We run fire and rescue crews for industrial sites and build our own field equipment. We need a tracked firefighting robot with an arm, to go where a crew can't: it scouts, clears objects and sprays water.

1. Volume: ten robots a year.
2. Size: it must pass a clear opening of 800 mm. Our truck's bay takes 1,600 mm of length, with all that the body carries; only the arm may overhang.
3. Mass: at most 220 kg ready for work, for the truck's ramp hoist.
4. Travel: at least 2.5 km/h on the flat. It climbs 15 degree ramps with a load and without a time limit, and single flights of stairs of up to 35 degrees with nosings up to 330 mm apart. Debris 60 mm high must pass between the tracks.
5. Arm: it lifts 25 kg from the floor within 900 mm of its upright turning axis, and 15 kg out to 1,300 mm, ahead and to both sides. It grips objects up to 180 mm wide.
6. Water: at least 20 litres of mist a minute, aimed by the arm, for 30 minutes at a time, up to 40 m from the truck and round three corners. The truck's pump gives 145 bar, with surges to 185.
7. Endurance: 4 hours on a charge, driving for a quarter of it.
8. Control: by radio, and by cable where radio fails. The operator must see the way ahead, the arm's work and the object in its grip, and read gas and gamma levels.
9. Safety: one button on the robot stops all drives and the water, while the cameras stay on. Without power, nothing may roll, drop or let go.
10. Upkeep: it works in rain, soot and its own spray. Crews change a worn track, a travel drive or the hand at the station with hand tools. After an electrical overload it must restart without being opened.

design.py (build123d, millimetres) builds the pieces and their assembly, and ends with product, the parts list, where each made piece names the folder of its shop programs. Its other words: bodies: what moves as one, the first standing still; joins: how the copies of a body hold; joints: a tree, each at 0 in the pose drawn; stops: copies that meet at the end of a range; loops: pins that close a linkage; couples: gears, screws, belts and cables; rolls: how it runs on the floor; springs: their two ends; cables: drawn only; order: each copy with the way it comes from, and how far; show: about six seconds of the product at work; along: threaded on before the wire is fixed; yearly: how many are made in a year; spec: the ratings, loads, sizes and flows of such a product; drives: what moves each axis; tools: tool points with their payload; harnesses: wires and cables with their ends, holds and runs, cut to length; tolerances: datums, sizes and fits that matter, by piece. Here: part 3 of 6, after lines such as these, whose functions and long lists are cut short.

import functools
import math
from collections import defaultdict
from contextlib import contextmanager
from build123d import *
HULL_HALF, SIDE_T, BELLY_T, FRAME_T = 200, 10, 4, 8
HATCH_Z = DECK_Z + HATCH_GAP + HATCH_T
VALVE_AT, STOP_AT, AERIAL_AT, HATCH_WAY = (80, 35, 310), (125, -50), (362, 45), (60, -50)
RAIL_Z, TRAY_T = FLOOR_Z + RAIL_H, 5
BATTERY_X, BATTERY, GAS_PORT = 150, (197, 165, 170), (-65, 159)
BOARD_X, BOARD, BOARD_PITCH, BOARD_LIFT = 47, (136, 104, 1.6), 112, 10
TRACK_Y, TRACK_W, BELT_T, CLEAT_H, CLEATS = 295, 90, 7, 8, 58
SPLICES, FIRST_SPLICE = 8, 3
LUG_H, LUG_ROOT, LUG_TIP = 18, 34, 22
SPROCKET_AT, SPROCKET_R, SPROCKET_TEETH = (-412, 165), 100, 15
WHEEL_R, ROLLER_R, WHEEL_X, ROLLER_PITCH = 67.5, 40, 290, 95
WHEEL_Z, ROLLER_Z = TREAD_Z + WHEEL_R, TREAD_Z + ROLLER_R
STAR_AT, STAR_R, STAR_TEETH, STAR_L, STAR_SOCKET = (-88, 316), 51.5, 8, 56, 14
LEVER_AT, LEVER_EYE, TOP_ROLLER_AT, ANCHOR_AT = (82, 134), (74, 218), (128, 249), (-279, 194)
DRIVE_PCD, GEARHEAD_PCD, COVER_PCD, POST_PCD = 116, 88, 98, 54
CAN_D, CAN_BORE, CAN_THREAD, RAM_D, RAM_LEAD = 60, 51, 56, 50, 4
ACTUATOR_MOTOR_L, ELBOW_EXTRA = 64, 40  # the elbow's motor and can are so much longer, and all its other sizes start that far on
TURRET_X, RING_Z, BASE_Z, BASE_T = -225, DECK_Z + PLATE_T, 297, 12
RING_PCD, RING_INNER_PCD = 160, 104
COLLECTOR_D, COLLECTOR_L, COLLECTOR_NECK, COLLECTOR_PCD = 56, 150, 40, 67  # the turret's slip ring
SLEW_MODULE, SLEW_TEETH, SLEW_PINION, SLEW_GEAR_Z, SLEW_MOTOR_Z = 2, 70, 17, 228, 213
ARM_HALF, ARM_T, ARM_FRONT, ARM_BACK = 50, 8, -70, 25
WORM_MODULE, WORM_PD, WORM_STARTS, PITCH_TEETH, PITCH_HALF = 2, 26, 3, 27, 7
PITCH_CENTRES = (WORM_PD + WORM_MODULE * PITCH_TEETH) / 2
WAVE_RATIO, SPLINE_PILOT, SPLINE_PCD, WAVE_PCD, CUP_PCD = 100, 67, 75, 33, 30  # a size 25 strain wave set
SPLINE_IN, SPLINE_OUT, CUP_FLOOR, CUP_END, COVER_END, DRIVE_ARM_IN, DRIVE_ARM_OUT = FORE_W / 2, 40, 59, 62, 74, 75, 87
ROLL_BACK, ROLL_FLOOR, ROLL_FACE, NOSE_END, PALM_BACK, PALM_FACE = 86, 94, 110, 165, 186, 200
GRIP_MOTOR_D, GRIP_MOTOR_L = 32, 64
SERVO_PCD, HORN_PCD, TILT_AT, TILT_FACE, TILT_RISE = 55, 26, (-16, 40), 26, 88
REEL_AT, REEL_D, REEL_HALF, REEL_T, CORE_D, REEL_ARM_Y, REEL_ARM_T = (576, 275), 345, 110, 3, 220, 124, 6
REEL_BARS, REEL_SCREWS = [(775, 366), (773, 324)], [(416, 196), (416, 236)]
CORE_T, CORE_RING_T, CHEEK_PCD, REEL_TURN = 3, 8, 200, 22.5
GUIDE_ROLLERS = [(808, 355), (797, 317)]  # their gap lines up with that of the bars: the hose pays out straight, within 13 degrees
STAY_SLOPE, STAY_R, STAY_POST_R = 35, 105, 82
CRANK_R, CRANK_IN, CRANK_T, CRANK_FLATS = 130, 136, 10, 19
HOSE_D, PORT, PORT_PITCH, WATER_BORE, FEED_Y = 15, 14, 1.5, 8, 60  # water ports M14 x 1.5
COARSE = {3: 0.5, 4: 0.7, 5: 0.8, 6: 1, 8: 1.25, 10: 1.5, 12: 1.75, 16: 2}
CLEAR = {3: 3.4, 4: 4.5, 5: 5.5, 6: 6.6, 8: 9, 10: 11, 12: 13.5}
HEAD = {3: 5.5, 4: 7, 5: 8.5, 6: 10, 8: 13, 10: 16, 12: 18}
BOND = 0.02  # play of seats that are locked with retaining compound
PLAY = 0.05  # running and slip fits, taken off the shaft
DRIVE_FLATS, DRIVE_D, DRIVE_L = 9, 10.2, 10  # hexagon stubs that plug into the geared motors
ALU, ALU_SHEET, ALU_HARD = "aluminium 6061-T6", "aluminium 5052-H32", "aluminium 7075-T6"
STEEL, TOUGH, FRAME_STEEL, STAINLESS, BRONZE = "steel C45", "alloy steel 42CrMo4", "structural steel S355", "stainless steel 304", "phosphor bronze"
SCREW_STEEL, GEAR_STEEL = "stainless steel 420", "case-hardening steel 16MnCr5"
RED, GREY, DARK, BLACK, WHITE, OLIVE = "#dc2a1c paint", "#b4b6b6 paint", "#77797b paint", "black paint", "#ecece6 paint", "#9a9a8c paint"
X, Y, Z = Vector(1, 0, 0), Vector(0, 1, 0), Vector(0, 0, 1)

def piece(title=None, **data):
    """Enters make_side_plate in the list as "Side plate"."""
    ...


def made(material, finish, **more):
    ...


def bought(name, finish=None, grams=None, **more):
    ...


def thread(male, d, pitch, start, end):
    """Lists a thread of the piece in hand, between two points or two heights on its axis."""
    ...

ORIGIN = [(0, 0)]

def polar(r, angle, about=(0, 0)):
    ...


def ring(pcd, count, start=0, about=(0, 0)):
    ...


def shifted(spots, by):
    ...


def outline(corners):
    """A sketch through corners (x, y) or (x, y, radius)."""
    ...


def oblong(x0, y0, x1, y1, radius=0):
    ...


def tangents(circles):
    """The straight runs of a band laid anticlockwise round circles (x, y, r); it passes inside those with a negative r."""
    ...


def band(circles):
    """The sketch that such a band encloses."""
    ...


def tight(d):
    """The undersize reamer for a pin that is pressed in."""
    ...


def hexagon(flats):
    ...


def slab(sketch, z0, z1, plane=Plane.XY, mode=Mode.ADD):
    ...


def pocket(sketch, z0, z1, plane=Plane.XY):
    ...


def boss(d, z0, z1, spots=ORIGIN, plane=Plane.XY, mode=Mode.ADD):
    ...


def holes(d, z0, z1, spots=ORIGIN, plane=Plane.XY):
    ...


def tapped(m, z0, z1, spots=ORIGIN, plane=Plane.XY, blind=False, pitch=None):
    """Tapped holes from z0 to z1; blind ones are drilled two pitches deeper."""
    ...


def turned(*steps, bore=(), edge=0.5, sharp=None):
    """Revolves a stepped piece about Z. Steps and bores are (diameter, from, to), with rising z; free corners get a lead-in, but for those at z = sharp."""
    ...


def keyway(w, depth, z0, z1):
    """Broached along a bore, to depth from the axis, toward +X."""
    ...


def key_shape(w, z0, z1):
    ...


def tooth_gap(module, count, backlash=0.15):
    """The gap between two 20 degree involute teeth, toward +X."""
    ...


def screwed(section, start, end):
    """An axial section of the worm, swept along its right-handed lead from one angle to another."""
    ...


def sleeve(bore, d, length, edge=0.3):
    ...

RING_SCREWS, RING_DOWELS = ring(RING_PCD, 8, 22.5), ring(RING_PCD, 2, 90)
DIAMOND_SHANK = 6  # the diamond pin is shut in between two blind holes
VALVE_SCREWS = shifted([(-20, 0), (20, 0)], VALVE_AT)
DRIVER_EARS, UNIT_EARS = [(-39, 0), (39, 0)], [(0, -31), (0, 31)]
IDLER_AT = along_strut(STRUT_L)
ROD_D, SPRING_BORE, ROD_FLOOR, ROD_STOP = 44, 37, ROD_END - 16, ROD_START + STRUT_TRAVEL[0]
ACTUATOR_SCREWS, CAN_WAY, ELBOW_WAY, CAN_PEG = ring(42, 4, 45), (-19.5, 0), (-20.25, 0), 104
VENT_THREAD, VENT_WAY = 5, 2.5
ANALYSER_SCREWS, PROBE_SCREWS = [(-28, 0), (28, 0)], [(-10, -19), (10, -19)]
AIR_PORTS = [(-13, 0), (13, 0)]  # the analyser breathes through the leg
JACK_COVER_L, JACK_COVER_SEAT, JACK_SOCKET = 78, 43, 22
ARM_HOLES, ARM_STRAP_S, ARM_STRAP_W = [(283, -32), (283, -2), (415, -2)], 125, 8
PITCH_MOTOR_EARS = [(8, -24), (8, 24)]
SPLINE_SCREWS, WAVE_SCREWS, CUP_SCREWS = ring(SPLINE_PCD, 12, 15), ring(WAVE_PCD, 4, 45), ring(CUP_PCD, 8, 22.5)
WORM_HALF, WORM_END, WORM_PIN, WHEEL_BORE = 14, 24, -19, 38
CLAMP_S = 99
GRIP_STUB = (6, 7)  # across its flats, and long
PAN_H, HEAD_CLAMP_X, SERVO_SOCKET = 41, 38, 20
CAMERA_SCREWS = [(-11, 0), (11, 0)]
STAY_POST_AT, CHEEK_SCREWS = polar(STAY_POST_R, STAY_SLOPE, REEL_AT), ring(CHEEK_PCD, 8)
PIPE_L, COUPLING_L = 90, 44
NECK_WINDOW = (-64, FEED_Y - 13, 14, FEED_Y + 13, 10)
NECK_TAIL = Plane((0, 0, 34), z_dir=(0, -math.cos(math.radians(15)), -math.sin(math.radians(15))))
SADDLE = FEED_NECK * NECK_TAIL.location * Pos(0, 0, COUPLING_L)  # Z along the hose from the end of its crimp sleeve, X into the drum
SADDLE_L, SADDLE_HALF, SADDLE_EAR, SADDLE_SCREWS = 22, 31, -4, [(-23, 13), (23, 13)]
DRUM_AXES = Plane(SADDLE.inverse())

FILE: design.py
@made(ALU, "aluminium")
def make_hose_saddle():
    """The crimp sleeve butts against it: when the hose is all paid out, the pull goes into the core and not into the feed pipe."""
    with BuildPart() as part:
        ear, top, half = SADDLE_EAR, -HOSE_D / 2 - 6, SADDLE_HALF
        slab(outline([(12, -half), (12, half), (ear, half, 2), (ear, 13, 4), (top, 13, 5), (top, -13, 5), (ear, -13, 4), (ear, -half, 2)]), 0, SADDLE_L)
        pocket(band([(0, 0, HOSE_D / 2), (20, 0, HOSE_D / 2)]), 0, SADDLE_L)
        holes(CORE_D, 0, REEL_HALF, plane=DRUM_AXES)
        holes(CLEAR[6], ear, 12, SADDLE_SCREWS, Plane.YZ)
    return part.part


@made(ALU, RED)
def make_saddle_plate():
    """Welded across the window inside the core, for the saddle's screws."""
    with BuildPart() as part:
        slab(oblong(0, -SADDLE_HALF, 21, SADDLE_HALF), 4, SADDLE_L)
        boss(CORE_D - 2 * CORE_T, 0, REEL_HALF, plane=DRUM_AXES, mode=Mode.INTERSECT)
        tapped(6, 21, 0, SADDLE_SCREWS, Plane.YZ)
    return part.part


@made(ALU, RED)
def make_core_ring():
    with BuildPart() as part:
        boss(CORE_D - 2 * CORE_T - 0.4, 0, CORE_RING_T)
        holes(CHEEK_PCD - 14, 0, CORE_RING_T)
        tapped(5, 0, CORE_RING_T, CHEEK_SCREWS)
    return part.part


SHAFT_END, SWIVEL_AXIS, SWIVEL_TAIL = 137, 23, 66


@made("stainless steel 303", "stainless steel")
def make_reel_shaft():
    """Water comes in at the left end and leaves by the feed pipe; the crank sits on the right end. A cross pin drives the drum."""
    with BuildPart() as part:
        shoulder, right = REEL_HALF + 3.7, 0.5 - CRANK_IN - CRANK_T
        turned((25 - PLAY, right, -shoulder), (30, -shoulder, shoulder), (25 - PLAY, shoulder, SHAFT_END),
               bore=[(WATER_BORE, FEED_Y, SHAFT_END - 18), (12.5, SHAFT_END - 18, SHAFT_END - 14), (PORT, SHAFT_END - 14, SHAFT_END)])
        thread(False, PORT, PORT_PITCH, SHAFT_END, SHAFT_END - 14)
        tapped(PORT, 15, 3, [(0, FEED_Y)], Plane.YZ, pitch=PORT_PITCH)
        holes(12.5, -4, 3, [(0, FEED_Y)], Plane.YZ)
        pocket(oblong(-14, -14, 14, 14) - hexagon(CRANK_FLATS - PLAY), right, -CRANK_IN)
        tapped(10, right, right + 24, blind=True)
        holes(tight(10), -15, 15, [(0, -FEED_Y)], Plane.YZ)
    return part.part


@made(STAINLESS, "stainless steel")
def make_water_pipe():
    with BuildPart() as part:
        turned((PORT, 0, 11), (11.8, 11, 14), (PORT, 14, PIPE_L - 14), (11.8, PIPE_L - 14, PIPE_L - 11), (PORT, PIPE_L - 11, PIPE_L), bore=[(WATER_BORE, 0, PIPE_L)])
        thread(True, PORT, PORT_PITCH, 0, 11)
        thread(True, PORT, PORT_PITCH, PIPE_L, PIPE_L - 11)
    return part.part


@made(ALU_HARD, RED)
def make_crank_arm():
    with BuildPart() as part:
        slab(band([(0, 0, 22), (CRANK_R, 0, 12)]), 0, CRANK_T)
        pocket(hexagon(CRANK_FLATS), 0, CRANK_T)
        tapped(10, 0, CRANK_T, [(CRANK_R, 0)])
    return part.part


@made(TOUGH, "zinc steel")
def make_stay_rod():
    """The torque arm of the rotary union."""
    with BuildPart() as part:
        turned((10, 8, 24), (7.8, 24, 27), (10, 27, STAY_R - 13), (6.2, STAY_R - 13, STAY_R - 10), (8, STAY_R - 10, STAY_R))
        thread(True, 10, COARSE[10], 8, 24)
        thread(True, 8, COARSE[8], STAY_R, STAY_R - 10)
    return part.part


@made(ALU, RED)
def make_stay_post():
    rod = SHAFT_END + SWIVEL_AXIS - REEL_ARM_Y - REEL_ARM_T
    with BuildPart() as part:
        turned((17, 0, rod + 3))
        pocket(oblong(-10, -5.2, 10, 5.2), rod - 5.5, rod + 3)
        tapped(6, 0, 13, blind=True)
    return part.part


@made(BRONZE, "bronze")
def make_reel_bush():
    with BuildPart() as part:
        start, end = REEL_HALF + 4.2, REEL_ARM_Y + REEL_ARM_T
        turned((50, start, REEL_ARM_Y), (30.05, REEL_ARM_Y, end), bore=[(25, start, end)])
    return part.part


@made("felt", "grey felt")
def make_drag_ring():
    """Squeezed to 4.2 between cheek and bush, it keeps the reel from running on."""
    with BuildPart() as part:
        boss(50, 0, 5)
        holes(30.4, 0, 5)
    return part.part


@made(ALU, "aluminium")
def make_guide_bar():
    with BuildPart() as part:
        turned((16, -REEL_ARM_Y, REEL_ARM_Y))
        for side in (-1, 1):
            tapped(8, side * REEL_ARM_Y, side * (REEL_ARM_Y - 17), blind=True)
    return part.part


GUIDE_HALF, GUIDE_OUT = 14, 20


@made(ALU, RED)
def make_guide_cheek():
    t = GUIDE_OUT - GUIDE_HALF
    with BuildPart() as part:
        slab(band([(*REEL_BARS[1], 15), (*GUIDE_ROLLERS[1], 10), (824, 326, 10), (816, 362, 10), (*REEL_BARS[0], 15)]), 0, t)
        holes(20, 0, t, REEL_BARS)
        holes(6, 0, t, GUIDE_ROLLERS)
    return part.part


@made("acetal (POM)", "grey plastic")
def make_guide_sleeve():
    """The guide slides along its bars on these, and so lays the turns side by side. The supply coupling passes between their waists."""
    with BuildPart() as part:
        waist = GUIDE_HALF - 3
        turned((20.1, -GUIDE_OUT, -GUIDE_HALF), (22, -GUIDE_HALF, -waist), (20, -waist, waist), (22, waist, GUIDE_HALF), (20.1, GUIDE_HALF, GUIDE_OUT), bore=[(16.3, -GUIDE_OUT, GUIDE_OUT)], edge=0.3)
    return part.part


GUIDE_CLIP = GUIDE_OUT + 0.3


@made("stainless steel 303", "stainless steel")
def make_guide_pin():
    """With a clip off it slides out, and the roller drops away to let the hose's coupling through."""
    with BuildPart() as part:
        d, groove, end = 6 - PLAY, GUIDE_CLIP + 0.8, GUIDE_CLIP + 3
        turned((d, -end, -groove), (4, -groove, -GUIDE_CLIP), (d, -GUIDE_CLIP, GUIDE_CLIP), (4, GUIDE_CLIP, groove), (d, groove, end))
    return part.part


@made("acetal (POM)", "grey plastic")
def make_guide_roller():
    return sleeve(6.2, 24, 2 * GUIDE_HALF - 1, 1)


# ======== Standard parts
def standard(title, code, **data):
    return piece(title, bought=code, **data)


def socket_head(m, length):
    with BuildPart() as part:
        turned((m, -length, 0), (HEAD[m], 0, m), edge=0.1 * m)
        pocket(hexagon(0.78 * m), 0.45 * m, m)
    return part.part


@functools.cache
def cap_screw(m, length):
    return standard(f"Cap screw M{m}x{length}", f"ISO4762 M{m}x{length}", finish="stainless steel")(lambda: socket_head(m, length))


@functools.cache
def strong_screw(m, length):
    """Class 12.9, for joints that carry torque by friction."""
    return standard(f"Strong screw M{m}x{length}", f"ISO4762 M{m}x{length}", finish="zinc steel")(lambda: socket_head(m, length))


@functools.cache
def button_screw(m, length):
    @standard(f"Button screw M{m}x{length}", f"ISO7380 M{m}x{length}", finish="stainless steel")
    def make():
        rim = {3: 5.7, 4: 7.6, 5: 9.5, 6: 10.5, 8: 14}[m] / 2
        with BuildPart() as part:
            revolve(Plane.XZ * outline([(0, -length), (m / 2, -length), (m / 2, 0), (rim, 0), (rim, 0.1 * m), (0.72 * m, 0.4 * m), (0.42 * m, 0.55 * m), (0, 0.55 * m)]), Axis.Z)
            pocket(hexagon(0.62 * m), 0.15 * m, m)
        return part.part
    return make


@functools.cache
def set_screw(m, length):
    @standard(f"Set screw M{m}x{length}", f"ISO4026 M{m}x{length}")
    def make():
        with BuildPart() as part:
            turned((m, -length, 0), edge=0.6)
            pocket(hexagon(m / 2), -3, 0)
        return part.part
    return make


@functools.cache
def dog_screw(m, length):
    @standard(f"Dog screw M{m}x{length}", f"set screw with dog point ISO 4028 M{m} x {length}", finish="stainless steel", material=STAINLESS)
    def make():
        d, dog = {6: (4, 3.25), 10: (7, 2.75)}[m]
        with BuildPart() as part:
            turned((d, -length, dog - length), (m, dog - length, 0), edge=0.3)
            thread(True, m, COARSE[m], dog - length, 0)
            pocket(hexagon(m / 2), -m / 3, 0)
        return part.part
    return make


SUNK_HEAD = 2.24


@functools.cache
def sunk_screw(m, length):
    @standard(f"Sunk screw M{m}x{length}", f"ISO10642 M{m}x{length}", finish="stainless steel")
    def make():
        rim = SUNK_HEAD * m / 2
        with BuildPart() as part:
            revolve(Plane.XZ * outline([(0, -length), (m / 2, -length), (m / 2, m / 2 - rim), (rim, 0), (0, 0)]), Axis.Z)
            pocket(hexagon(0.65 * m), -0.4 * m, 0)
        return part.part
    return make


@bought("ISO7089 M6", "stainless steel")
def make_plain_washer():
    return sleeve(6.4, 12, 1.6, 0)


def nut(m, flats, height):
    with BuildPart() as part:
        slab(hexagon(flats), 0, height)
        holes(m, 0, height)
    return part.part


@functools.cache
def thin_nut(m, fine=""):
    return standard(f"Thin nut M{m}{fine}", f"ISO4035 M{m}{fine}")(lambda: nut(m, {6: 10, 10: 16, 12: 18}[m], m / 2))


@functools.cache
def panel_nut(m):
    @standard(f"Panel nut M{m}", f"panel nut M{m} x 1", finish="nickel", material="brass C360")
    def make():
        thread(False, m, 1, 0, 4)
        return nut(m, m + 5, 4)
    return make


@functools.cache
def lock_nut(m):
    @standard(f"Lock nut M{m}", f"ISO7040 M{m}")
    def make():
        flats, height, overall = {6: (10, 5.2, 7), 10: (16, 8.4, 11.4), 16: (24, 14.8, 19.6)}[m]
        with BuildPart() as part:
            slab(hexagon(flats), 0, height)
            boss(flats - 1.5, height, overall)
            holes(m, 0, overall)
        return part.part
    return make


def plain_pin(d, length):
    with BuildPart() as part:
        turned((d, 0, length), edge=0.1 * d)
    return part.part


@functools.cache
def dowel(d, length):
    return standard(f"Dowel {d}x{length}", f"ISO2338 {d}x{length}")(lambda: plain_pin(d, length))


@functools.cache
def hard_dowel(d, length):
    return standard(f"Hard dowel {d}x{length}", f"hardened dowel pin ISO 8734 {d} x {length}", finish="steel", material="bearing steel 100Cr6")(lambda: plain_pin(d, length))


@bought("diamond locating pin, shank 6 m6 x 6, head 5.95 x 10", "steel", material="bearing steel 100Cr6")
def make_diamond_pin():
    """Its two lands stand across the line to the round dowel, so the distance of their holes may stray."""
    with BuildPart() as part:
        turned((6, -DIAMOND_SHANK, 0), (6 - PLAY, 0, 10), edge=0.6)
        pocket(oblong(-4, -4, 4, 4) - outline([(3.6, 0), (0, 2.2), (-3.6, 0), (0, -2.2)]), 0, 10)
    return part.part


@functools.cache
def e_clip(groove):
    @standard(f"E clip {groove}", f"DIN6799 {groove}")
    def make():
        d, t = {4: (9, 0.7), 12: (23, 1.3)}[groove]
        with BuildPart() as part:
            boss(d, 0, t)
            holes(groove, 0, t)
            pocket(oblong(0, -0.42 * groove, d, 0.42 * groove), 0, t)
        return part.part
    return make


@functools.cache
def key(w, h, length):
    @standard(f"Key {w}x{h}x{length}", f"parallel key DIN 6885 A {w} x {h} x {length}", finish="steel", material=STEEL)
    def make():
        with BuildPart() as part:
            slab(key_shape(w, 0, length), 0, h, Plane.YZ)
        return part.part
    return make


@functools.cache
def bush(bore, d, length):
    return standard(f"Bush {bore}x{d}x{length}", f"plain bush {bore} x {d} x {length}", finish="bronze", material="sintered bronze")(lambda: sleeve(bore, d + 0.04, length))  # r7 outside


@functools.cache
def grommet(hole, wall, bore):
    @standard(f"Grommet {hole}x{wall}x{bore}", f"slit sealing grommet for a {bore} mm cable and a {hole} mm hole in {wall} mm", finish="black rubber", material="rubber EPDM")
    def make():
        with BuildPart() as part:
            lip, waist = {20: (23.5, 22), 9: (10.5, 9.8)}[hole]
            turned((lip, -2, 0), (waist, 0, wall), (lip, wall, wall + 2), bore=[(bore, -2, wall + 2)])
        return part.part
    return make


# bore, outside, width, inner ring's outside, kind
BEARINGS = {6001: (12, 28, 8, 17.1, ""), 6004: (20, 42, 12, 27, ""), 6005: (25, 47, 12, 32, ""), 6006: (30, 55, 13, 38, "sealed ball"),
            6206: (30, 62, 16, 40.4, "sealed ball"), 6805: (25, 37, 7, 28.8, ""), 6807: (35, 47, 7, 39, "sealed ball"), 6808: (40, 52, 7, 44, "sealed ball"),
            6908: (40, 62, 12, 47, "sealed ball"), 7201: (12, 32, 10, 21, "angular contact ball")}


@functools.cache
def bearing_ring(number, which):
    bore, d, width, split, kind = BEARINGS[number]
    code, data = (f"{kind} bearing {number} {bore}x{d}x{width}", dict(finish="steel", material="bearing steel 100Cr6")) if kind else (f"BEARING {number}", {})
    return standard(f"Bearing {number} {which} ring", code, **data)(lambda: sleeve(bore, split, width, 0) if which == "inner" else sleeve(split + 0.1, d, width))


@bought("CLINCH M5")
def make_clinch_nut():
    with BuildPart() as part:
        turned((6.4, -0.9, 0), (8.7, 0, 2), bore=[(5, -0.9, 2)], edge=0)
    return part.part


@bought("ORING 50x2")
def make_ram_seal():
    with BuildPart() as part:
        Torus(RAM_D / 2 + 1, 1)
    return part.part


@bought("screw-in membrane vent IP67, M5 x 4", "stainless steel", 1)
def make_actuator_vent():
    """Bedded in thread sealant, it passes the air that the ram displaces, and keeps water out."""
    with BuildPart() as part:
        turned((VENT_THREAD, -4, 0), (7.5, 0, 3.5), edge=0.3)
        slab(hexagon(8), 0, 2.5)
        thread(True, VENT_THREAD, COARSE[VENT_THREAD], -4, 0)
        holes(VENT_WAY, -4, 2.5)
        holes(1.2, -4, 4, [(1.5, 0)], Plane.ZX)
    return part.part


@bought("double-lip shaft seal 40 x 52 x 7", "black rubber", material="rubber NBR")
def make_shaft_seal():
    return sleeve(40, 52, 7)


@bought("ORING 44x2")
def make_strut_seal():
    with BuildPart() as part:
        Torus(ROD_D / 2 + 1, 1)
    return part.part


@bought("ORING 32x2")
def make_spindle_seal():
    with BuildPart() as part:
        Torus(GRIP_MOTOR_D / 2 + 1, 1)
    return part.part


@bought("double-lip shaft seal 20 x 32 x 7", "black rubber", material="rubber NBR")
def make_jack_seal():
    return sleeve(20, 32, 7)


@bought("needle thrust bearing AXK 0821 with two washers, 8 x 21 x 4", "steel", material="bearing steel 100Cr6")
def make_thrust_bearing():
    return sleeve(8, 21, 4)


@bought("circlip DIN 471 40 x 1.75", "blackened steel", material="spring steel", flexible=True)
def make_spindle_circlip():
    with BuildPart() as part:
        turned((43.5, 0, 1.75), bore=[(37.5, 0, 1.75)], edge=0)
        pocket(oblong(0, -3, 30, 3), 0, 2)
    return part.part


@bought("rod end SA 12 T/K, M12 male", "zinc steel", 100)
def make_rod_end():
    with BuildPart() as part:
        turned((12, -54, -14))
        thread(True, 12, COARSE[12], -54, -21)
        boss(32, -6.5, 6.5, plane=Plane.ZX)
        boss(17, -8, 8, plane=Plane.ZX)
        holes(12.04, -8, 8, plane=Plane.ZX)
    return part.part


@bought("hexagon spacer M3 x 10, male-female", "nickel", 2)
def make_board_spacer():
    with BuildPart() as part:
        slab(hexagon(5.5), 0, BOARD_LIFT)
        boss(3, -TRAY_T, 0)
        thread(True, 3, COARSE[3], -TRAY_T, 0)
        tapped(3, BOARD_LIFT, 3)
    return part.part


def line_clamp(bore, axis, height):
    with BuildPart() as part:
        slab(oblong(-7, -17, 7, 17, 4), 0, height)
        holes(bore, -7, 7, [(0, axis)], Plane.YZ)
        holes(CLEAR[4], 0, height, CLAMP_HOLES)
    return part.part


CLAMP_HOLES = ring(26, 2, 90)
HOSE_AXIS, HOSE_CLAMP_H, CABLE_AXIS, CABLE_CLAMP_H = 22, 34, 10, 20


@bought("two-shell hose clamp 15 mm", "black plastic", material="PA6")
def make_hose_clamp():
    return line_clamp(HOSE_D, HOSE_AXIS, HOSE_CLAMP_H)


@bought("two-shell hose clamp 18 mm", "black plastic", material="PA6")
def make_hose_guide():
    """The hose slides in it, and so gives the next joint its slack."""
    return line_clamp(HOSE_D + 3, HOSE_AXIS, HOSE_CLAMP_H)


@functools.cache
def cable_clamp(bore):
    return standard(f"Cable clamp {bore}", f"two-shell cable clamp {bore} mm", finish="#d0281c plastic", material="PA6")(lambda: line_clamp(bore, CABLE_AXIS, CABLE_CLAMP_H))


@bought("self-adhesive cable tie mount 19 x 19", "#ecece6 plastic", material="PA6")
def make_tie_mount():
    with BuildPart() as part:
        slab(oblong(-9.5, -9.5, 9.5, 9.5, 1), 0, 1.5)
        slab(oblong(-4, -4, 4, 4), 0, 4.5)
        pocket(oblong(-2.2, -5, 2.2, 5), 1.5, 3.2)
    return part.part


@bought("cable tie 8 x 250", "#ecece6 plastic", material="PA6", flexible=True)
def make_arm_strap():
    """Round the arm's left side."""
    half = ARM_STRAP_W / 2
    with BuildPart() as part:
        slab(oblong(ARM_FRONT - 1.5, -1.5, ARM_BACK + 1.5, ARM_T + 1.5, 1.5), -half, half)
        slab(oblong(ARM_FRONT - 8, -1.5, ARM_FRONT, ARM_T - 1, 1), -half - 2, half + 2)
        pocket(oblong(ARM_FRONT, 0, ARM_BACK, ARM_T), -half, half)
    return part.part


GLAND_BORE = 6.5


@bought("cable gland M16 x 1.5", "nickel", 25)
def make_cable_gland():
    with BuildPart() as part:
        turned((16, -5, 0), (17, 0, 16), edge=1)
        slab(hexagon(20), 0, 4)
        slab(hexagon(18), 7, 13)
        holes(GLAND_BORE, -5, 16)
        holes(11, -5, 6)
        thread(True, 16, 1.5, -5, 0)
    return part.part


@bought("oval knob M8", "#ecece6 plastic", material="bakelite")
def make_stay_knob():
    with BuildPart() as part:
        revolve(Plane.XZ * outline([(0, 0), (7, 0), (10, 26, 7), (0, 26)]), Axis.Z)
        tapped(8, 0, 12)
    return part.part


HANDLE = "revolving handle 26 x 90, M10"


@bought(HANDLE, "stainless steel", 70)
def make_handle_spindle():
    with BuildPart() as part:
        turned((10, -CRANK_T, 0), (18, 0, 3), (10, 3, 82), (14, 82, 88))
        thread(True, 10, COARSE[10], -CRANK_T, 0)
        pocket(hexagon(6), 84, 88)
    return part.part


@bought(HANDLE, "black plastic", 45)
def make_crank_handle():
    with BuildPart() as part:
        revolve(Plane.XZ * outline([(5.05, 3.1), (10, 3.1), (13, 90, 5), (7.1, 90), (7.1, 81.9), (5.05, 81.9)]), Axis.Z)
    return part.part

# ======== Track: it passes round these wheels, and under the star wheel
TRACK_WHEELS = [(*SPROCKET_AT, SPROCKET_R), (-WHEEL_X, WHEEL_Z, WHEEL_R), (WHEEL_X, WHEEL_Z, WHEEL_R), (*IDLER_AT, WHEEL_R), (*TOP_ROLLER_AT, ROLLER_R), (*STAR_AT, -STAR_R - BELT_T)]


def track_line(out):
    return [(x, z, r + out) for x, z, r in TRACK_WHEELS]


def cleat_places():
    """Even steps along the cords of the belt, from the front of the sprocket: x, z and heading."""
    circles = track_line(BELT_T / 2)
    runs, legs = tangents(circles), []
    for (x, z, r), before, (start, end, way) in zip(circles, runs[-1:] + runs, runs):
        wrap = (way - before[2] + 90) % 360 - 90
        legs.append((math.radians(wrap) * r, lambda s, c=(x, z), r=r, a=before[2]: (*polar(r, a + math.degrees(s / r) - 90, c), a + math.degrees(s / r))))
        legs.append((math.dist(start, end), lambda s, p=start, a=way: (*polar(s, a, p), a)))
    total, first, places = sum(leg[0] for leg in legs), math.radians((270 - runs[-1][2]) % 360) * circles[0][2], []
    for k in range(CLEATS):
        s = (first + k * total / CLEATS) % total
        for length, place in legs:
            if 0 <= s < length:
                places.append(place(s))
            s -= length
    return places


@bought("corded rubber track 90 x 2530 in eight hinged lengths, 58 cleats with steel cores", "#6f6d60 rubber", 4300, material="rubber NR")
def make_track():
    half = BELT_T / 2
    cleat = outline([(-9, 0), (-9, -half), (-6, -half - CLEAT_H), (6, -half - CLEAT_H), (9, -half), (9, 0)]).face()
    places = [Pos(x, z) * Rot(0, 0, heading) for x, z, heading in cleat_places()]

    def taper(root, tip):
        return outline([(root / 2, 0), (root / 2, half), (tip / 2, half + LUG_H), (-tip / 2, half + LUG_H), (-root / 2, half), (-root / 2, 0)])

    with BuildPart() as lug:
        slab(taper(24, 13), -LUG_ROOT, LUG_ROOT)
        slab(taper(LUG_ROOT, LUG_TIP), -LUG_ROOT, LUG_ROOT, Plane.ZY, Mode.INTERSECT)
    with BuildPart() as part:
        slab(band(track_line(BELT_T)) - band(track_line(0)), -TRACK_W / 2, TRACK_W / 2)
        slab(Sketch([place * cleat for place in places]), -TRACK_W / 2, TRACK_W / 2)
        add([place * lug.part for place in places])
        splices = [places[FIRST_SPLICE + round(k * CLEATS / SPLICES)] for k in range(SPLICES)]
        pocket(Sketch([place * oblong(-1, -half - CLEAT_H, 1, -half).face() for place in splices]), -TRACK_W / 2, TRACK_W / 2)
        knuckles = Sketch([place * oblong(x, -9, x + 7, 6, 2).face() for place in splices for x in (-8.5, 1.5)])
        for edge in (-TRACK_W / 2 - 1.5, TRACK_W / 2 - 4.5):
            slab(knuckles, edge, edge + 6)
    return part.part


# ======== Bought drives, each a case and its output. Z leaves the mounting face
TRAVEL = "brushless flat planetary geared motor 24 V 400 W 38:1 with spring brake and encoder, hollow output"
SLEW = "planetary geared motor 24 V 100 W 290:1 with brake and multi-turn encoder"
JACK = "brushless flat planetary geared motor 24 V 200 W 25:1 with absolute encoder, for short-time duty"
SHAPE = "brushless flat planetary geared motor 24 V 100 W 25:1 with multi-turn encoder, for short-time duty"
ELBOW = "brushless flat planetary geared motor 24 V 150 W 75:1 with absolute encoder, for short-time duty"
PITCH = "sealed DC servo motor 24 V 80 W 6000 rpm with 3:1 planetary head, spring brake and multi-turn encoder"
ROLL = "sealed IP67 planetary geared motor 24 V 30 W 600:1 with brake and multi-turn encoder"
GRIP = "sealed IP67 brushless flat planetary geared motor 24 V 30 W 72:1 with shaft seal, multi-turn encoder, and a built-in 2.4 A driver with speed and direction inputs"
WORM_SET = "worm gear set, centres 40, module 2, 9:1: case-hardened and ground three-start worm, throated bronze wheel"
STRAIN_WAVE = "strain wave reducer set, size 25, 100:1, 140 Nm mean and 204 Nm peak, hollow wave generator"
SERVO = "hollow-shaft strain wave geared motor 24 V 5 W with magnetic absolute encoder"
SLEWING_RING = "sealed four-point slewing bearing 86 x 180 x 27 with two dowel holes"


def motor_case(shaft, *steps):
    turned(*steps, bore=[(shaft + 4.1, -14, -9.9), (shaft + 0.1, -9.9, steps[-1][2])], edge=0.8)


def motor_shaft(d, end):
    turned((d + 4, -13.9, -10), (d, -10, end))


def keyed_output(d, end, w, start):
    with BuildPart() as part:
        motor_shaft(d - BOND, end)
        slab(key_shape(w, start, end - 1), d / 2 - 1, d / 2 + 0.4 * w, Plane.YZ)
    return part.part


def socket_output(end, d=16, flats=DRIVE_FLATS, depth=DRIVE_L):
    with BuildPart() as part:
        motor_shaft(d, end)
        pocket(hexagon(flats), end - depth, end)
    return part.part


@bought(TRAVEL, BLACK, 6200)
def make_travel_motor():
    with BuildPart() as part:
        turned((72, -182, -150), (98, -150, -92), (90, -92, -14), (98, -14, 0), (62 - PLAY, 0, 4), bore=[(42.1, -40, -34.9), (36.1, -34.9, 0), (52, 0, 4)], edge=1)
        tapped(5, 0, -12, ring(GEARHEAD_PCD, 4, 45))
    return part.part


@bought(TRAVEL, "steel", 300)
def make_travel_motor_output():
    with BuildPart() as part:
        turned((42, -39.9, -35), (36, -35, 0), bore=[(22, -34, 0)])
        keyway(6, 13.8, -34, 0)
    return part.part


@bought(SLEW, BLACK, 2100)
def make_slew_motor():
    with BuildPart() as part:
        motor_case(14, (52, -130, -108), (58, -108, -62), (62, -62, 0), (40 - PLAY, 0, 5))
        tapped(5, 0, -12, ring(52, 4, 45))
    return part.part


@bought(SLEW, "steel", 60)
def make_slew_motor_shaft():
    return keyed_output(14, 34, 5, 13)


@bought(JACK, BLACK, 1050)
def make_jack_motor():
    with BuildPart() as part:
        motor_case(12, (60, -72, -38), (56, -38, 0), (32 - PLAY, 0, 4))
        tapped(5, 0, -12, ring(46, 4, 45))
        holes(23, 16, 28, [(-JACK_SOCKET, 0)], Plane.ZX)  # M23 socket
        boss(16, 16, 26, [(-JACK_SOCKET, 0)], Plane.ZX)
    return part.part


@bought(JACK, "steel", 35)
def make_jack_motor_shaft():
    return keyed_output(12, 25, 4, 12)


def actuator_motor(d, length, gear):
    with BuildPart() as part:
        motor_case(16, (d, -length, -gear), (48, -gear, 0), (32 - PLAY, 0, 2))
        tapped(4, 0, -9, ACTUATOR_SCREWS)
    return part.part


@bought(SHAPE, BLACK, 600)
def make_shape_motor():
    return actuator_motor(45, ACTUATOR_MOTOR_L, 38)


@bought(SHAPE, "steel", 20)
def make_shape_motor_shaft():
    return socket_output(2.5)


@bought(ELBOW, BLACK, 1050)
def make_elbow_motor():
    return actuator_motor(50, ACTUATOR_MOTOR_L + ELBOW_EXTRA, 66)


@bought(ELBOW, "steel", 20)
def make_elbow_motor_shaft():
    return socket_output(2.5)


PITCH_LEAD = (30, 0, -94)


@bought(PITCH, "aluminium", 660)
def make_pitch_motor():
    x, _, z = PITCH_LEAD
    with BuildPart() as part:
        motor_case(16, (30, -142, -124), (35, -124, -98), (36, -98, 0), (32 - PLAY, 0, 10))
        holes(26, 2, 10)
        slab(oblong(-14, -29, -2, 29, 4), -5, 0)
        holes(16.1, -5, 0)
        holes(CLEAR[4], -5, 0, [(-x, y) for x, y in PITCH_MOTOR_EARS])
        slab(oblong(10, -8, x + 6, 8, 4), z, z + 22)  # its lead is potted in here
    return part.part


@bought(PITCH, "steel", 15)
def make_pitch_motor_shaft():
    return socket_output(9.5)


@bought(WORM_SET, "steel", material=GEAR_STEEL)
def make_pitch_worm():
    """It slides at 2.5 m/s. At z = 0 a groove faces +X."""
    root_r, over_r = WORM_PD / 2 - 1.25 * WORM_MODULE, WORM_PD / 2 + 1.25 * WORM_MODULE
    wide = [math.pi * WORM_MODULE / 4 + 0.05 + (r - WORM_PD / 2) * math.tan(math.radians(20)) for r in (root_r, over_r)]
    groove = Plane.XZ * outline([(root_r, -wide[0]), (over_r, -wide[1]), (over_r, wide[1]), (root_r, wide[0])]).face()
    with BuildPart() as part:
        turned((17, -WORM_END, -WORM_HALF), (WORM_PD + 2 * WORM_MODULE, -WORM_HALF, WORM_HALF), (17, WORM_HALF, WORM_END), bore=[(12, -WORM_END, WORM_END)])
        for start in (-360, 0):
            add([Rot(0, 0, 360 * k / WORM_STARTS) * screwed(groove, start, start + 360) for k in range(WORM_STARTS)], mode=Mode.SUBTRACT)
        holes(4, -9, 9, [(0, WORM_PIN)], Plane.YZ)
    return part.part


@bought(WORM_SET, "bronze", material=BRONZE)
def make_pitch_wheel():
    """It carries 2.4 Nm at the drive's peak: 90 N along a line of its teeth, which wrap round the worm."""
    worm, throat_r = Plane((PITCH_CENTRES, 0, 0), x_dir=-X, z_dir=Y).location, WORM_PD / 2 - WORM_MODULE
    gap = worm * screwed(worm.inverse() * tooth_gap(WORM_MODULE, PITCH_TEETH, 0.7), -50, 50)
    with BuildPart() as part:
        turned((WORM_MODULE * (PITCH_TEETH + 3), -PITCH_HALF, PITCH_HALF), bore=[(WHEEL_BORE, -PITCH_HALF, PITCH_HALF)], edge=0.3)
        Torus(PITCH_CENTRES, throat_r, mode=Mode.SUBTRACT)
        add([Rot(0, 0, 90 + 360 * (k + 0.5) / PITCH_TEETH) * gap for k in range(PITCH_TEETH)], mode=Mode.SUBTRACT)
        keyway(4, WHEEL_BORE / 2 + 1.8, -PITCH_HALF, PITCH_HALF)
    return part.part


@bought(STRAIN_WAVE, "steel", 210)
def make_circular_spline():
    with BuildPart() as part:
        turned((SPLINE_PILOT - PLAY, SPLINE_IN - 2, SPLINE_IN), (85 - PLAY, SPLINE_IN, SPLINE_OUT), bore=[(63.1, SPLINE_IN - 2, SPLINE_OUT)], edge=0.3)
        holes(CLEAR[4], SPLINE_IN, SPLINE_OUT, SPLINE_SCREWS)
    return part.part


@bought(STRAIN_WAVE, "steel", 70)
def make_flexspline():
    with BuildPart() as part:
        turned((63, SPLINE_IN, SPLINE_OUT + 1), (62.5, SPLINE_OUT + 1, CUP_FLOOR + 1), (40, CUP_FLOOR + 1, CUP_END), bore=[(61.1, SPLINE_IN, CUP_FLOOR), (20, CUP_FLOOR, CUP_END)], edge=0)
        holes(CLEAR[6], CUP_FLOOR, CUP_END, CUP_SCREWS)
    return part.part


@bought(STRAIN_WAVE, "steel", 140)
def make_wave_generator():
    with BuildPart() as part:
        turned((27 - PLAY, SPLINE_IN - 4, SPLINE_IN - 1), (40, SPLINE_IN - 1, SPLINE_IN), (61, SPLINE_IN, SPLINE_OUT - 1), bore=[(24, SPLINE_IN - 4, SPLINE_OUT - 1)], edge=0.3)
        holes(CLEAR[3], SPLINE_IN - 1, SPLINE_OUT, WAVE_SCREWS)
    return part.part


@bought(ROLL, "#c4c4ba paint", 1100)
def make_roll_motor():
    with BuildPart() as part:
        motor_case(12, (45, -179, 0), (20 - PLAY, 0, 3))
        slab(oblong(-24, -24, 24, 24, 7), -108, -14)
        boss(4, 24, 25, [(y, z) for y in (-12, 12) for z in (-100, -22)], Plane.YZ)  # the screws of its jacket
        tapped(4, 0, -10, ring(31, 4, 45))
    return part.part


@bought(ROLL, "steel", 30)
def make_roll_motor_shaft():
    return keyed_output(12, 22, 4, 10)


@bought(GRIP, BLACK, 260)
def make_grip_motor():
    with BuildPart() as part:
        motor_case(10, (22, -GRIP_MOTOR_L, -57), (GRIP_MOTOR_D, -57, 0), (16 - PLAY, 0, 3))
        tapped(3, 0, -7, ring(26, 4, 45))
    return part.part


@bought(GRIP, "steel", 15)
def make_grip_motor_shaft():
    return socket_output(9.5, 10, *GRIP_STUB)


@bought(SERVO, DARK, 190)
def make_head_servo():
    with BuildPart() as part:
        turned((44, -30, -3), (46 - PLAY, -3, 0), (62, 0, 3), bore=[(22.1, -30, -26.9), (18.1, -26.9, 3)])
        holes(CLEAR[3], 0, 3, ring(SERVO_PCD, 4, 45))
        holes(8, -22, -15, [(0, -SERVO_SOCKET)], Plane.YZ)  # M8 socket
    return part.part


HORN_TOP = 8


@bought(SERVO, "steel", 50)
def make_head_servo_horn():
    with BuildPart() as part:
        turned((22, -30, -27), (18, -27, 3.1), (34, 3.1, HORN_TOP), bore=[(12, -30, HORN_TOP)])
        tapped(3, HORN_TOP, 3.1, ring(HORN_PCD, 4, 45))
    return part.part


@bought(SLEWING_RING, "steel", 2200)
def make_slewing_outer_ring():
    with BuildPart() as part:
        turned((180, 0, 25), bore=[(130.1, 0, 25)])
        tapped(8, 0, 20, RING_SCREWS)
        holes(6, 0, 12, RING_DOWELS)
    return part.part


@bought(SLEWING_RING, "steel", 1400)
def make_slewing_inner_ring():
    with BuildPart() as part:
        turned((130, 2, 27), bore=[(86, 2, 27)])
        holes(CLEAR[8], 2, 27, ring(RING_INNER_PCD, 6))
    return part.part


# ======== Bought sensors and electrics
ANGLE_SENSOR = "absolute angle sensor 5 V, M10 bush"


@bought(ANGLE_SENSOR, BLACK, 45)
def make_angle_sensor():
    with BuildPart() as part:
        turned((10, -8, 0), (28, 0, 18), bore=[(6.1, -8, 3.9), (10.1, 3.9, 8)])
        thread(True, 10, 1, -8, 0)
    return part.part


@bought(ANGLE_SENSOR, "steel", 15)
def make_angle_sensor_shaft():
    with BuildPart() as part:
        turned((6 - BOND, -ARM_HALF - 9, 4), (10, 4, 7.9))
    return part.part


SLIP_RING = "capsule slip ring 12.5 mm, 2 x 4 A and 4 x 2 A"


@bought(SLIP_RING, "black plastic", 8)
def make_slip_ring():
    with BuildPart() as part:
        turned((12, ROLL_BACK - 9, ROLL_BACK - 1.5), (16, ROLL_BACK - 1.5, ROLL_BACK), (12.5 - PLAY, ROLL_BACK, 101.5), bore=[(10.1, 90, 98.1), (8.1, 98.1, 101.5)], edge=0.3)
    return part.part


@bought(SLIP_RING, "black plastic", 3)
def make_slip_ring_rotor():
    with BuildPart() as part:
        turned((10, 90.1, 98), (8 - PLAY, 98, 107))
    return part.part


COLLECTOR = "flanged slip ring 56 mm with sealed leads, 8 x 20 A and 56 x 3 A"
COLLECTOR_FLANGE, COLLECTOR_HEAD = 6, 30


@bought(COLLECTOR, "aluminium", 650)
def make_collector_case():
    with BuildPart() as part:
        turned((COLLECTOR_D, -COLLECTOR_L, -14), bore=[(36.1, -46.1, -39.9), (30.1, -39.9, -14)], edge=1)
        slab(oblong(0, -4, COLLECTOR_D / 2 + 10, 4, 1), SLEW_MOTOR_Z - BASE_Z - 5, SLEW_GEAR_Z - BASE_Z)
    return part.part


@bought(COLLECTOR, "aluminium", 300)
def make_collector_rotor():
    with BuildPart() as part:
        turned((36, -46, -40), (30, -40, -COLLECTOR_FLANGE), (76, -COLLECTOR_FLANGE, 0), (COLLECTOR_NECK - PLAY, 0, COLLECTOR_HEAD))
        holes(CLEAR[4], -COLLECTOR_FLANGE, 0, ring(COLLECTOR_PCD, 4, 45))
    return part.part


def camera_foot(height):
    slab(oblong(-18, -9, 18, 9, 3), 0, height)
    tapped(4, 0, 9, CAMERA_SCREWS)


@bought("weatherproof colour camera 12 V 2 W with sun visor", WHITE, 260)
def make_mast_camera():
    with BuildPart() as part:
        axis = [(0, 23)]
        boss(42, -30, 100, axis, Plane.YZ)
        pocket(outline([(74, 0), (104, 0), (104, 46), (98, 46)]), -22, 22, Plane.XZ)
        holes(37, 66, 100, axis, Plane.YZ)
        boss(22, 66, 70, axis, Plane.YZ)
        holes(8, -30, -23, axis, Plane.YZ)  # M8 socket
        boss(14, 52, 72, [(0, -4)], Plane.YZ)
        camera_foot(10)
    return part.part


@bought("zoom camera 12 V 6 W in a weather housing with lamp", WHITE, 900)
def make_turret_camera():
    with BuildPart() as part:
        slab(outline([(-36, 6, 6), (158, 6), (158, 52), (-8, 52, 20), (-36, 30, 10)]), -29, 29, Plane.XZ)
        slab(outline([(6, 22), (168, 22), (202, 60), (6, 60)]), -33, 33, Plane.XZ)
        pocket(oblong(-30, 6, 30, 57), 158, 204, Plane.YZ)
        boss(34, 158, 163, [(0, 30)], Plane.YZ)
        holes(8, -36, -29, [(0, 18)], Plane.YZ)  # M8 socket
        slab(outline([(108, 60), (150, 60), (150, 68), (172, 68, 5), (172, 100, 5), (122, 100, 12)]), -19, 19, Plane.XZ)
        with BuildLine() as lead:  # of its lamp
            Spline((120, 0, 78), (70, 14, 68), (36, 36, 58), (0, 36, 20), (-12, 25, 13), tangents=[-X, -Y])
        with BuildSketch(Plane(lead.line @ 0, z_dir=-X)):
            Circle(1.5)
        sweep()
        camera_foot(10)
    return part.part


@bought("zoom camera 12 V 3 W with M22 lens nose", "#85878a paint", 380)
def make_wrist_camera():
    with BuildPart() as part:
        turned((31, 0, 68), (26, 68, CLAMP_S - 10), (22, CLAMP_S - 10, CLAMP_S + 19), bore=[(16, CLAMP_S + 16, CLAMP_S + 19)], edge=1)
        thread(True, 22, 1, CLAMP_S + 19, CLAMP_S + 8)
        slab(oblong(-18, -18, 18, 18, 3), -44, 6)
        slab(oblong(-21, -21, 21, 21, 4), -90, -44)
        slab(oblong(-17, -17, 17, 17, 3), -92, -90)  # its rear cover, with four screws
        boss(4.5, -93.5, -92, ring(34, 4, 45))
        boss(9, 18, 34, [(-24, 0)], Plane.ZX)
    return part.part


@bought("LED work lamp 12 V 5 W on an M8 stem", "chrome", 160)
def make_work_lamp():
    with BuildPart() as part:
        turned((8, -10, 0), (18, 0, 8), (12, 8, 38))
        thread(True, 8, COARSE[8], -10, 0)
        for d, start, end in ((48, -26, -16), (42, -16, 12), (28, 12, 24)):
            boss(d, start, end, [(0, 56)], Plane.YZ)
        holes(41, -26, -23, [(0, 56)], Plane.YZ)
    return part.part


@bought("gamma dose-rate probe 12 V", "aluminium", 150)
def make_gamma_probe():
    with BuildPart() as part:
        for d, start, end in ((19, -76, -62), (24, -62, -28), (28, -28, 16)):
            boss(d, start, end, [(0, 16)], Plane.YZ)
        slab(oblong(-16, -25, 16, 8, 3), 0, 5)
        holes(CLEAR[4], 0, 5, PROBE_SCREWS)
    return part.part


def flanged_box(length, width, height, ears):
    slab(oblong(-length / 2, -width / 2, length / 2, width / 2, 3), 0, height)
    slab(band([(*ear, 6) for ear in ears]), 0, 5)
    holes(CLEAR[4], 0, 5, ears)


DRIVER_H, CONTACTOR_H, FUSE_H, RADIO_H = 36, 46, 30, 34


def terminal_box(length, width, height, ears, strips):
    flanged_box(length, width, height - 8, ears)
    for x in strips:
        slab(oblong(x - 7, 3 - width / 2, x + 7, width / 2 - 3), 0, height)


@bought("gas analyser module 12 V 2 W, flammable gas included, with a 0.5 l/min sampling pump and two O-ring ports in its foot", "#2c5f9e plastic", 110)
def make_gas_analyser():
    with BuildPart() as part:
        flanged_box(44, 24, 40, ANALYSER_SCREWS)
        holes(4, 0, 24, AIR_PORTS)
        holes(8, -17, 17, [(0, 24)], Plane.YZ)  # its cell
    return part.part


@bought("hooded, water-repellent air filter, M8", "stainless steel", 8)
def make_air_filter():
    with BuildPart() as part:
        turned((8, -7, 0), (12, 0, 8))
        slab(hexagon(13), 0, 2.5)
        thread(True, 8, COARSE[8], -7, 0)
        holes(4, -7, 7)
        holes(3, -7, 0, [(0, 4.8)], Plane.YZ)
    return part.part


POLES, POLE_Z = [(-80, 60), (80, 60)], BATTERY[2] - 12


@bought("sealed lead-acid battery 12 V 45 Ah with central degassing", "#3a3d40 plastic", 14200)
def make_battery():
    """Its cells vent into one duct with a port at each end; the front one stays plugged."""
    length, width, height = BATTERY
    with BuildPart() as part:
        slab(oblong(-length / 2, -width / 2, length / 2, width / 2, 5), 0, height)
        for x, y in POLES:
            pocket(oblong(x - 20, y - 20, x + 20, y + 25), POLE_Z, height)
        tapped(6, POLE_Z, POLE_Z - 12, POLES)
        boss(10, -length / 2 - 2, length / 2 + 2, [GAS_PORT], Plane.YZ)
    return part.part


@bought("brushless motor driver 24 V 40 A, 60 A peak, with CAN, encoder input, and a safe enable input that feeds its brake output", "#2b2d30 paint", 330)
def make_traction_driver():
    with BuildPart() as part:
        terminal_box(66, 68, DRIVER_H, DRIVER_EARS, (-22, 0, 22))
    return part.part


@bought("sealed contactor 100 A, coil 24 V 6 W", "black plastic", 380)
def make_contactor():
    with BuildPart() as part:
        terminal_box(44, 48, CONTACTOR_H, UNIT_EARS, (-12, 12))
    return part.part


@bought("distribution block with six self-resetting branch fuses, 100 A return diode and minus bar", "#8a1c14 plastic", 210)
def make_fuse_block():
    with BuildPart() as part:
        terminal_box(62, 136, FUSE_H, DRIVER_EARS, (-16, 16))
    return part.part


@bought("radio and tether modem 12 V 8 W with video input", "aluminium", 240)
def make_radio():
    with BuildPart() as part:
        terminal_box(46, 52, RADIO_H, UNIT_EARS, (-12, 12))
    return part.part


def panel_unit(m, behind, *front):
    turned((m, -behind, 0), *front)
    thread(True, m, 1, -behind, 0)


@bought("sealed emergency stop button 22 mm with leads, latching, 1 NC 24 V 5 A", "chrome", 70)
def make_stop_button():
    with BuildPart() as part:
        panel_unit(22, 24, (28, 0, 4), (19, 4, 26))
        revolve(Plane.XZ * outline([(0, 26), (17, 26), (17, 46, 15), (0, 46)]), Axis.Z)
    return part.part


@bought("sealed battery isolator and circuit breaker 24 V 80 A", "#8a8480 plastic", 160)
def make_isolator():
    with BuildPart() as part:
        panel_unit(26, 26, (44, 0, 20))
        slab(oblong(-20, -5, 20, 5, 3), 20, 38)
    return part.part


@bought("tether socket M12 4-pole with cap, M20 panel thread", "nickel", 45)
def make_tether_socket():
    with BuildPart() as part:
        panel_unit(20, 12, (27, 0, 5), (18, 5, 22))
    return part.part


@bought("sealed charging socket 2-pole 16 A with cap, M20 panel thread", "nickel", 45)
def make_charging_socket():
    with BuildPart() as part:
        panel_unit(20, 12, (27, 0, 5), (22, 5, 14))
    return part.part


@bought("membrane breather, M20 panel thread", "black plastic", 10)
def make_breather():
    """Evens out the pressure in the hull."""
    with BuildPart() as part:
        panel_unit(20, 10, (27, 0, 7))
    return part.part


@bought("hooded flame-arresting vent for a 6 mm hose, M10 panel thread", "black plastic", 6)
def make_gas_vent():
    """Takes a battery's gas out of the hull."""
    with BuildPart() as part:
        panel_unit(10, 12, (15, 0, 6))
        holes(4, -12, 4.5)
        holes(2.5, -8, 0, [(0, 3)], Plane.YZ)
    return part.part


@bought("whip aerial 433 MHz with M10 bulkhead base", "black rubber", 40)
def make_aerial():
    with BuildPart() as part:
        panel_unit(10, 10, (16, 0, 8), (12, 8, 48), (4, 48, 152))
    return part.part


# ======== Bought water fittings
# The truck's pump gives 145 bar, held by its own unloader: the line loses 45 at full flow, and 100 are left for the nozzle.
# Shut, the line takes all of that, and 185 in the worst surge; all that it holds is rated 250.
SUPPLY_BAR, NOZZLE_BAR = 145, 100


@bought("slow-closing solenoid valve 2/2 normally closed 24 V 12 W, 250 bar, M14 x 1.5", "brass", 650)
def make_water_valve():
    """Drawn open."""
    with BuildPart() as part:
        axis = [(0, VALVE_AT[2] - HATCH_Z)]
        slab(oblong(-30, -16, 30, 16, 3), 0, 60)
        boss(34, 16, 52, [(40, 0)], Plane.ZX)
        holes(WATER_BORE, -30, 30, axis, Plane.YZ)
        for side in (-1, 1):
            tapped(PORT, 30 * side, 17 * side, axis, Plane.YZ, pitch=PORT_PITCH)
        tapped(5, 0, 12, shifted(VALVE_SCREWS, (-VALVE_AT[0], -VALVE_AT[1])))
    return part.part


SEAL_T, SEAL_GAP = 2.5, 2


@bought("flat sealing ring 8 x 12.4 x 2.5, NBR 90", "black rubber", material="rubber NBR")
def make_port_seal():
    return sleeve(WATER_BORE, 12.4, SEAL_T, 0)


@bought("crimped hose coupling DN8, M14 x 1.5 swivel nut", "zinc steel", 55)
def make_hose_coupling():
    with BuildPart() as part:
        slab(hexagon(19), 0, 14)
        turned((12, 14, 19), (18, 19, COUPLING_L))
        holes(WATER_BORE, 0, COUPLING_L)
        tapped(PORT, 0, 10 + SEAL_GAP, pitch=PORT_PITCH)
    return part.part


ELBOW_TAIL = Plane((0, 0, -17), z_dir=(0, -math.cos(math.radians(30)), -math.sin(math.radians(30))))


@bought("crimped hose elbow DN8, M14 x 1.5", "zinc steel", 90)
def make_hose_elbow():
    with BuildPart() as part:
        turned((18, -26, -7), (23, -7, 0), (PORT, 0, 12), (12, 12, 16))
        thread(True, PORT, PORT_PITCH, 12, 0)
        boss(13, 0, 22, plane=ELBOW_TAIL)
        boss(18, 22, COUPLING_L, plane=ELBOW_TAIL)
        holes(WATER_BORE, -20, 16)
        holes(WATER_BORE - 0.5, 0, COUPLING_L, plane=ELBOW_TAIL)
    return part.part


def gooseneck():
    with BuildPart() as part:
        slab(hexagon(19), 0, 14)
        turned((12, 14, 25), (18, 25, 43))
        boss(13, 0, 22, plane=NECK_TAIL)
        boss(18, 22, COUPLING_L, plane=NECK_TAIL)
        holes(WATER_BORE, 0, 39)
        holes(WATER_BORE - 0.5, 0, COUPLING_L, plane=NECK_TAIL)
        tapped(PORT, 0, 10 + SEAL_GAP, pitch=PORT_PITCH)
    return part.part


@bought("crimped gooseneck DN8, M14 x 1.5 swivel nut", "zinc steel", 110)
def make_gooseneck():
    return gooseneck()


SWIVEL = "angled rotary union DN8 250 bar, M14 x 1.5"


@bought(SWIVEL, "stainless steel", 190)
def make_swivel_body():
    with BuildPart() as part:
        turned((30, 6.1, 37), edge=2)
        for d, start, end in ((20, -20, 30), (13, 30, 40), (18, 40, SWIVEL_TAIL)):
            boss(d, start, end, [(0, SWIVEL_AXIS)], Plane.YZ)
        holes(14.1, 6, 11)
        holes(18.1, 10.9, 15.1)
        holes(10, 6, 29)
        holes(WATER_BORE, 0, SWIVEL_TAIL, [(0, SWIVEL_AXIS)], Plane.YZ)
        tapped(10, -20, -7.4, [(0, SWIVEL_AXIS)], Plane.YZ)
    return part.part


@bought(SWIVEL, "stainless steel", 40)
def make_swivel_stem():
    with BuildPart() as part:
        turned((12, -16, -12), (PORT, -12, 0), (22, 0, 6), (14, 6, 11), (18, 11, 15), bore=[(WATER_BORE, -16, 15)])
        thread(True, PORT, PORT_PITCH, -12, 0)
    return part.part


REEL_HOSE = "aramid-braided high-pressure hose DN8 250 bar, least bend radius 50, 50 m, with O-ring couplings"
COIL_R = 164  # four layers of fourteen turns


@bought(REEL_HOSE, "zinc steel", 110)
def make_coil_neck():
    """It is crimped on the hose's inner end."""
    return gooseneck()


@bought(REEL_HOSE, "#26282b rubber", 9000, material="rubber")
def make_hose_coil():
    with BuildPart() as part:
        half = REEL_HALF - REEL_T - 2
        ribs = [corner for z in range(-half, half, HOSE_D) for corner in ((COIL_R - 4, z), (COIL_R, z + 4), (COIL_R, z + HOSE_D - 4))]
        revolve(Plane.XZ * outline([(CORE_D / 2, -half), *ribs, (COIL_R - 4, half), (CORE_D / 2, half)]), Axis.Z)
        pocket(oblong(*NECK_WINDOW), 0, CORE_D / 2 + 17, Plane.YZ)
        pocket(oblong(-15, -SADDLE_HALF - 1, 15, SADDLE_HALF + 1), -1, SADDLE_L + 1, Plane(SADDLE))
        boss(HOSE_D, 0, SADDLE_L + 12, plane=Plane(SADDLE))
    return part.part


@bought(REEL_HOSE, "zinc steel", 70)
def make_supply_coupling():
    with BuildPart() as part:
        turned((18, 0, 28), (20, 28, 44), (13, 44, 62), bore=[(HOSE_D, 0, 26), (WATER_BORE, 26, 62)], edge=0.6)
    return part.part


@bought("dust cap for the coupling, on a lanyard", "zinc steel", 25)
def make_dust_cap():
    with BuildPart() as part:
        turned((6, 0, 3), (20, 3, 24), bore=[(13.2, 6, 24)], edge=0.8)
    return part.part


# ======== Assembly, in the fitter's order
# Terminals apart, every thread without a lock nut gets medium thread-locker, and gears, worms and screws are packed with grease.
# Flange sealant lies under the turret plate, the covers of gears and slip ring, the valve, and all that is screwed through the hull's walls.
PLACES, BODIES = defaultdict(list), defaultdict(list)
JOINS, JOINTS, LOOPS, COUPLES, STOPS, SPRINGS, CORDS, DRIVES, ROLLING = ([] for _ in range(9))
ORDER = []
benches = [ORDER]
WORLD = Location()


def at(frame, origin=(0, 0, 0), z=Z, x=None):
    """A place within a frame, with its Z and X along these ways."""
    z = Vector(z)
    return frame * Plane(origin, x_dir=x or (Y if abs(z.X) > 0.9 else X), z_dir=z).location


def upright(x=0, z=0, y=0, angle=0):
    """For a piece drawn in side view; its Z points to the robot's left."""
    return at(WORLD, (x, y, z), -Y, X) * Rot(0, 0, angle)


def outward(side, spot, y):
    """On the left (-1) or right (1) side, with Z outward and Y up."""
    return at(WORLD, (spot[0], side * y, spot[1]), Y * side, X * -side)


def point(frame, *local):
    return [round(v, 3) for v in (frame * Pos(*local or (0, 0, 0))).position]


def way(frame, local=Z):
    return [round(v, 6) for v in (frame * Pos(Vector(local).normalized())).position - frame.position]


def over(place):
    return place * Rot(180, 0, 0)


def add_copy(make, body, place):
    PLACES[make.name].append(place)
    BODIES[body].append(f"{make.name}-{len(PLACES[make.name])}")
    return BODIES[body][-1]


def step(names, place, come, travel, how):
    benches[-1].append({"put": names, **(how or {"from": way(place, come), "travel": travel})})


def fit(make, body, place, come=Z, travel=150, **how):
    """Puts one copy or several in; come is the way they come from, in the piece's own axes."""
    places = place if isinstance(place, list) else [place]
    names = [add_copy(make, body, p) for p in places]
    step(names, places[0], come, travel, how)
    return names if isinstance(place, list) else names[0]


def fit_unit(case, case_body, output, output_body, place, come=-Z, travel=150, turn=0):
    names = [add_copy(case, case_body, place), add_copy(output, output_body, place * Rot(0, 0, turn))]
    step(names, place, come, travel, {})
    return names


def fit_bearing(number, housing, housing_body, shaft_body, place, come=Z, travel=100):
    """Presses a bearing into its housing, and gives its inner ring."""
    outer, inner = fit_unit(bearing_ring(number, "outer"), housing_body, bearing_ring(number, "inner"), shaft_body, place, come, travel)
    join("press", housing, outer)
    return inner


def screws(make, body, frame, z, spots=ORIGIN, head=1, **how):
    """Screws whose heads bear at z of the frame, on its upper (1) or lower (-1) side."""
    length = int(make.name.rpartition("x")[2])
    return fit(make, body, [at(frame, (x, y, z), Z * head) for x, y in spots], travel=length + 10, **how)


def wall_screws(length, frame, spots):
    """M8 screws that go out through the hull's side; they come in by the open deck."""
    screws(cap_screw(8, length), "hull", frame, -SIDE_T, spots, -1, path=[[v * (length + 30) for v in way(frame, -Z)], [0, 0, 250]])


def join(kind, first, *others):
    JOINS.extend([other, first, kind] for other in others)


@contextmanager
def group(name, place, come=Z, travel=200, **how):
    """What is fitted within is built on the bench, and then put in as one."""
    benches.append([])
    yield
    steps = benches.pop()
    benches[-1].append({"group": name, "steps": steps})
    step(["@" + name], place, come, travel, how)


def joint(name, on, frame, moves=None, kind="hinge", axis=Z, **more):
    JOINTS.append({"name": name, "type": kind, "on": on, "moves": moves or name, "at": point(frame), "axis": way(frame, axis), **more})


def couple(follows, drive, between, ratio=None, **more):
    COUPLES.append({"follows": follows, "drive": drive, "between": between, **({"ratio": ratio} if ratio else {}), **more})
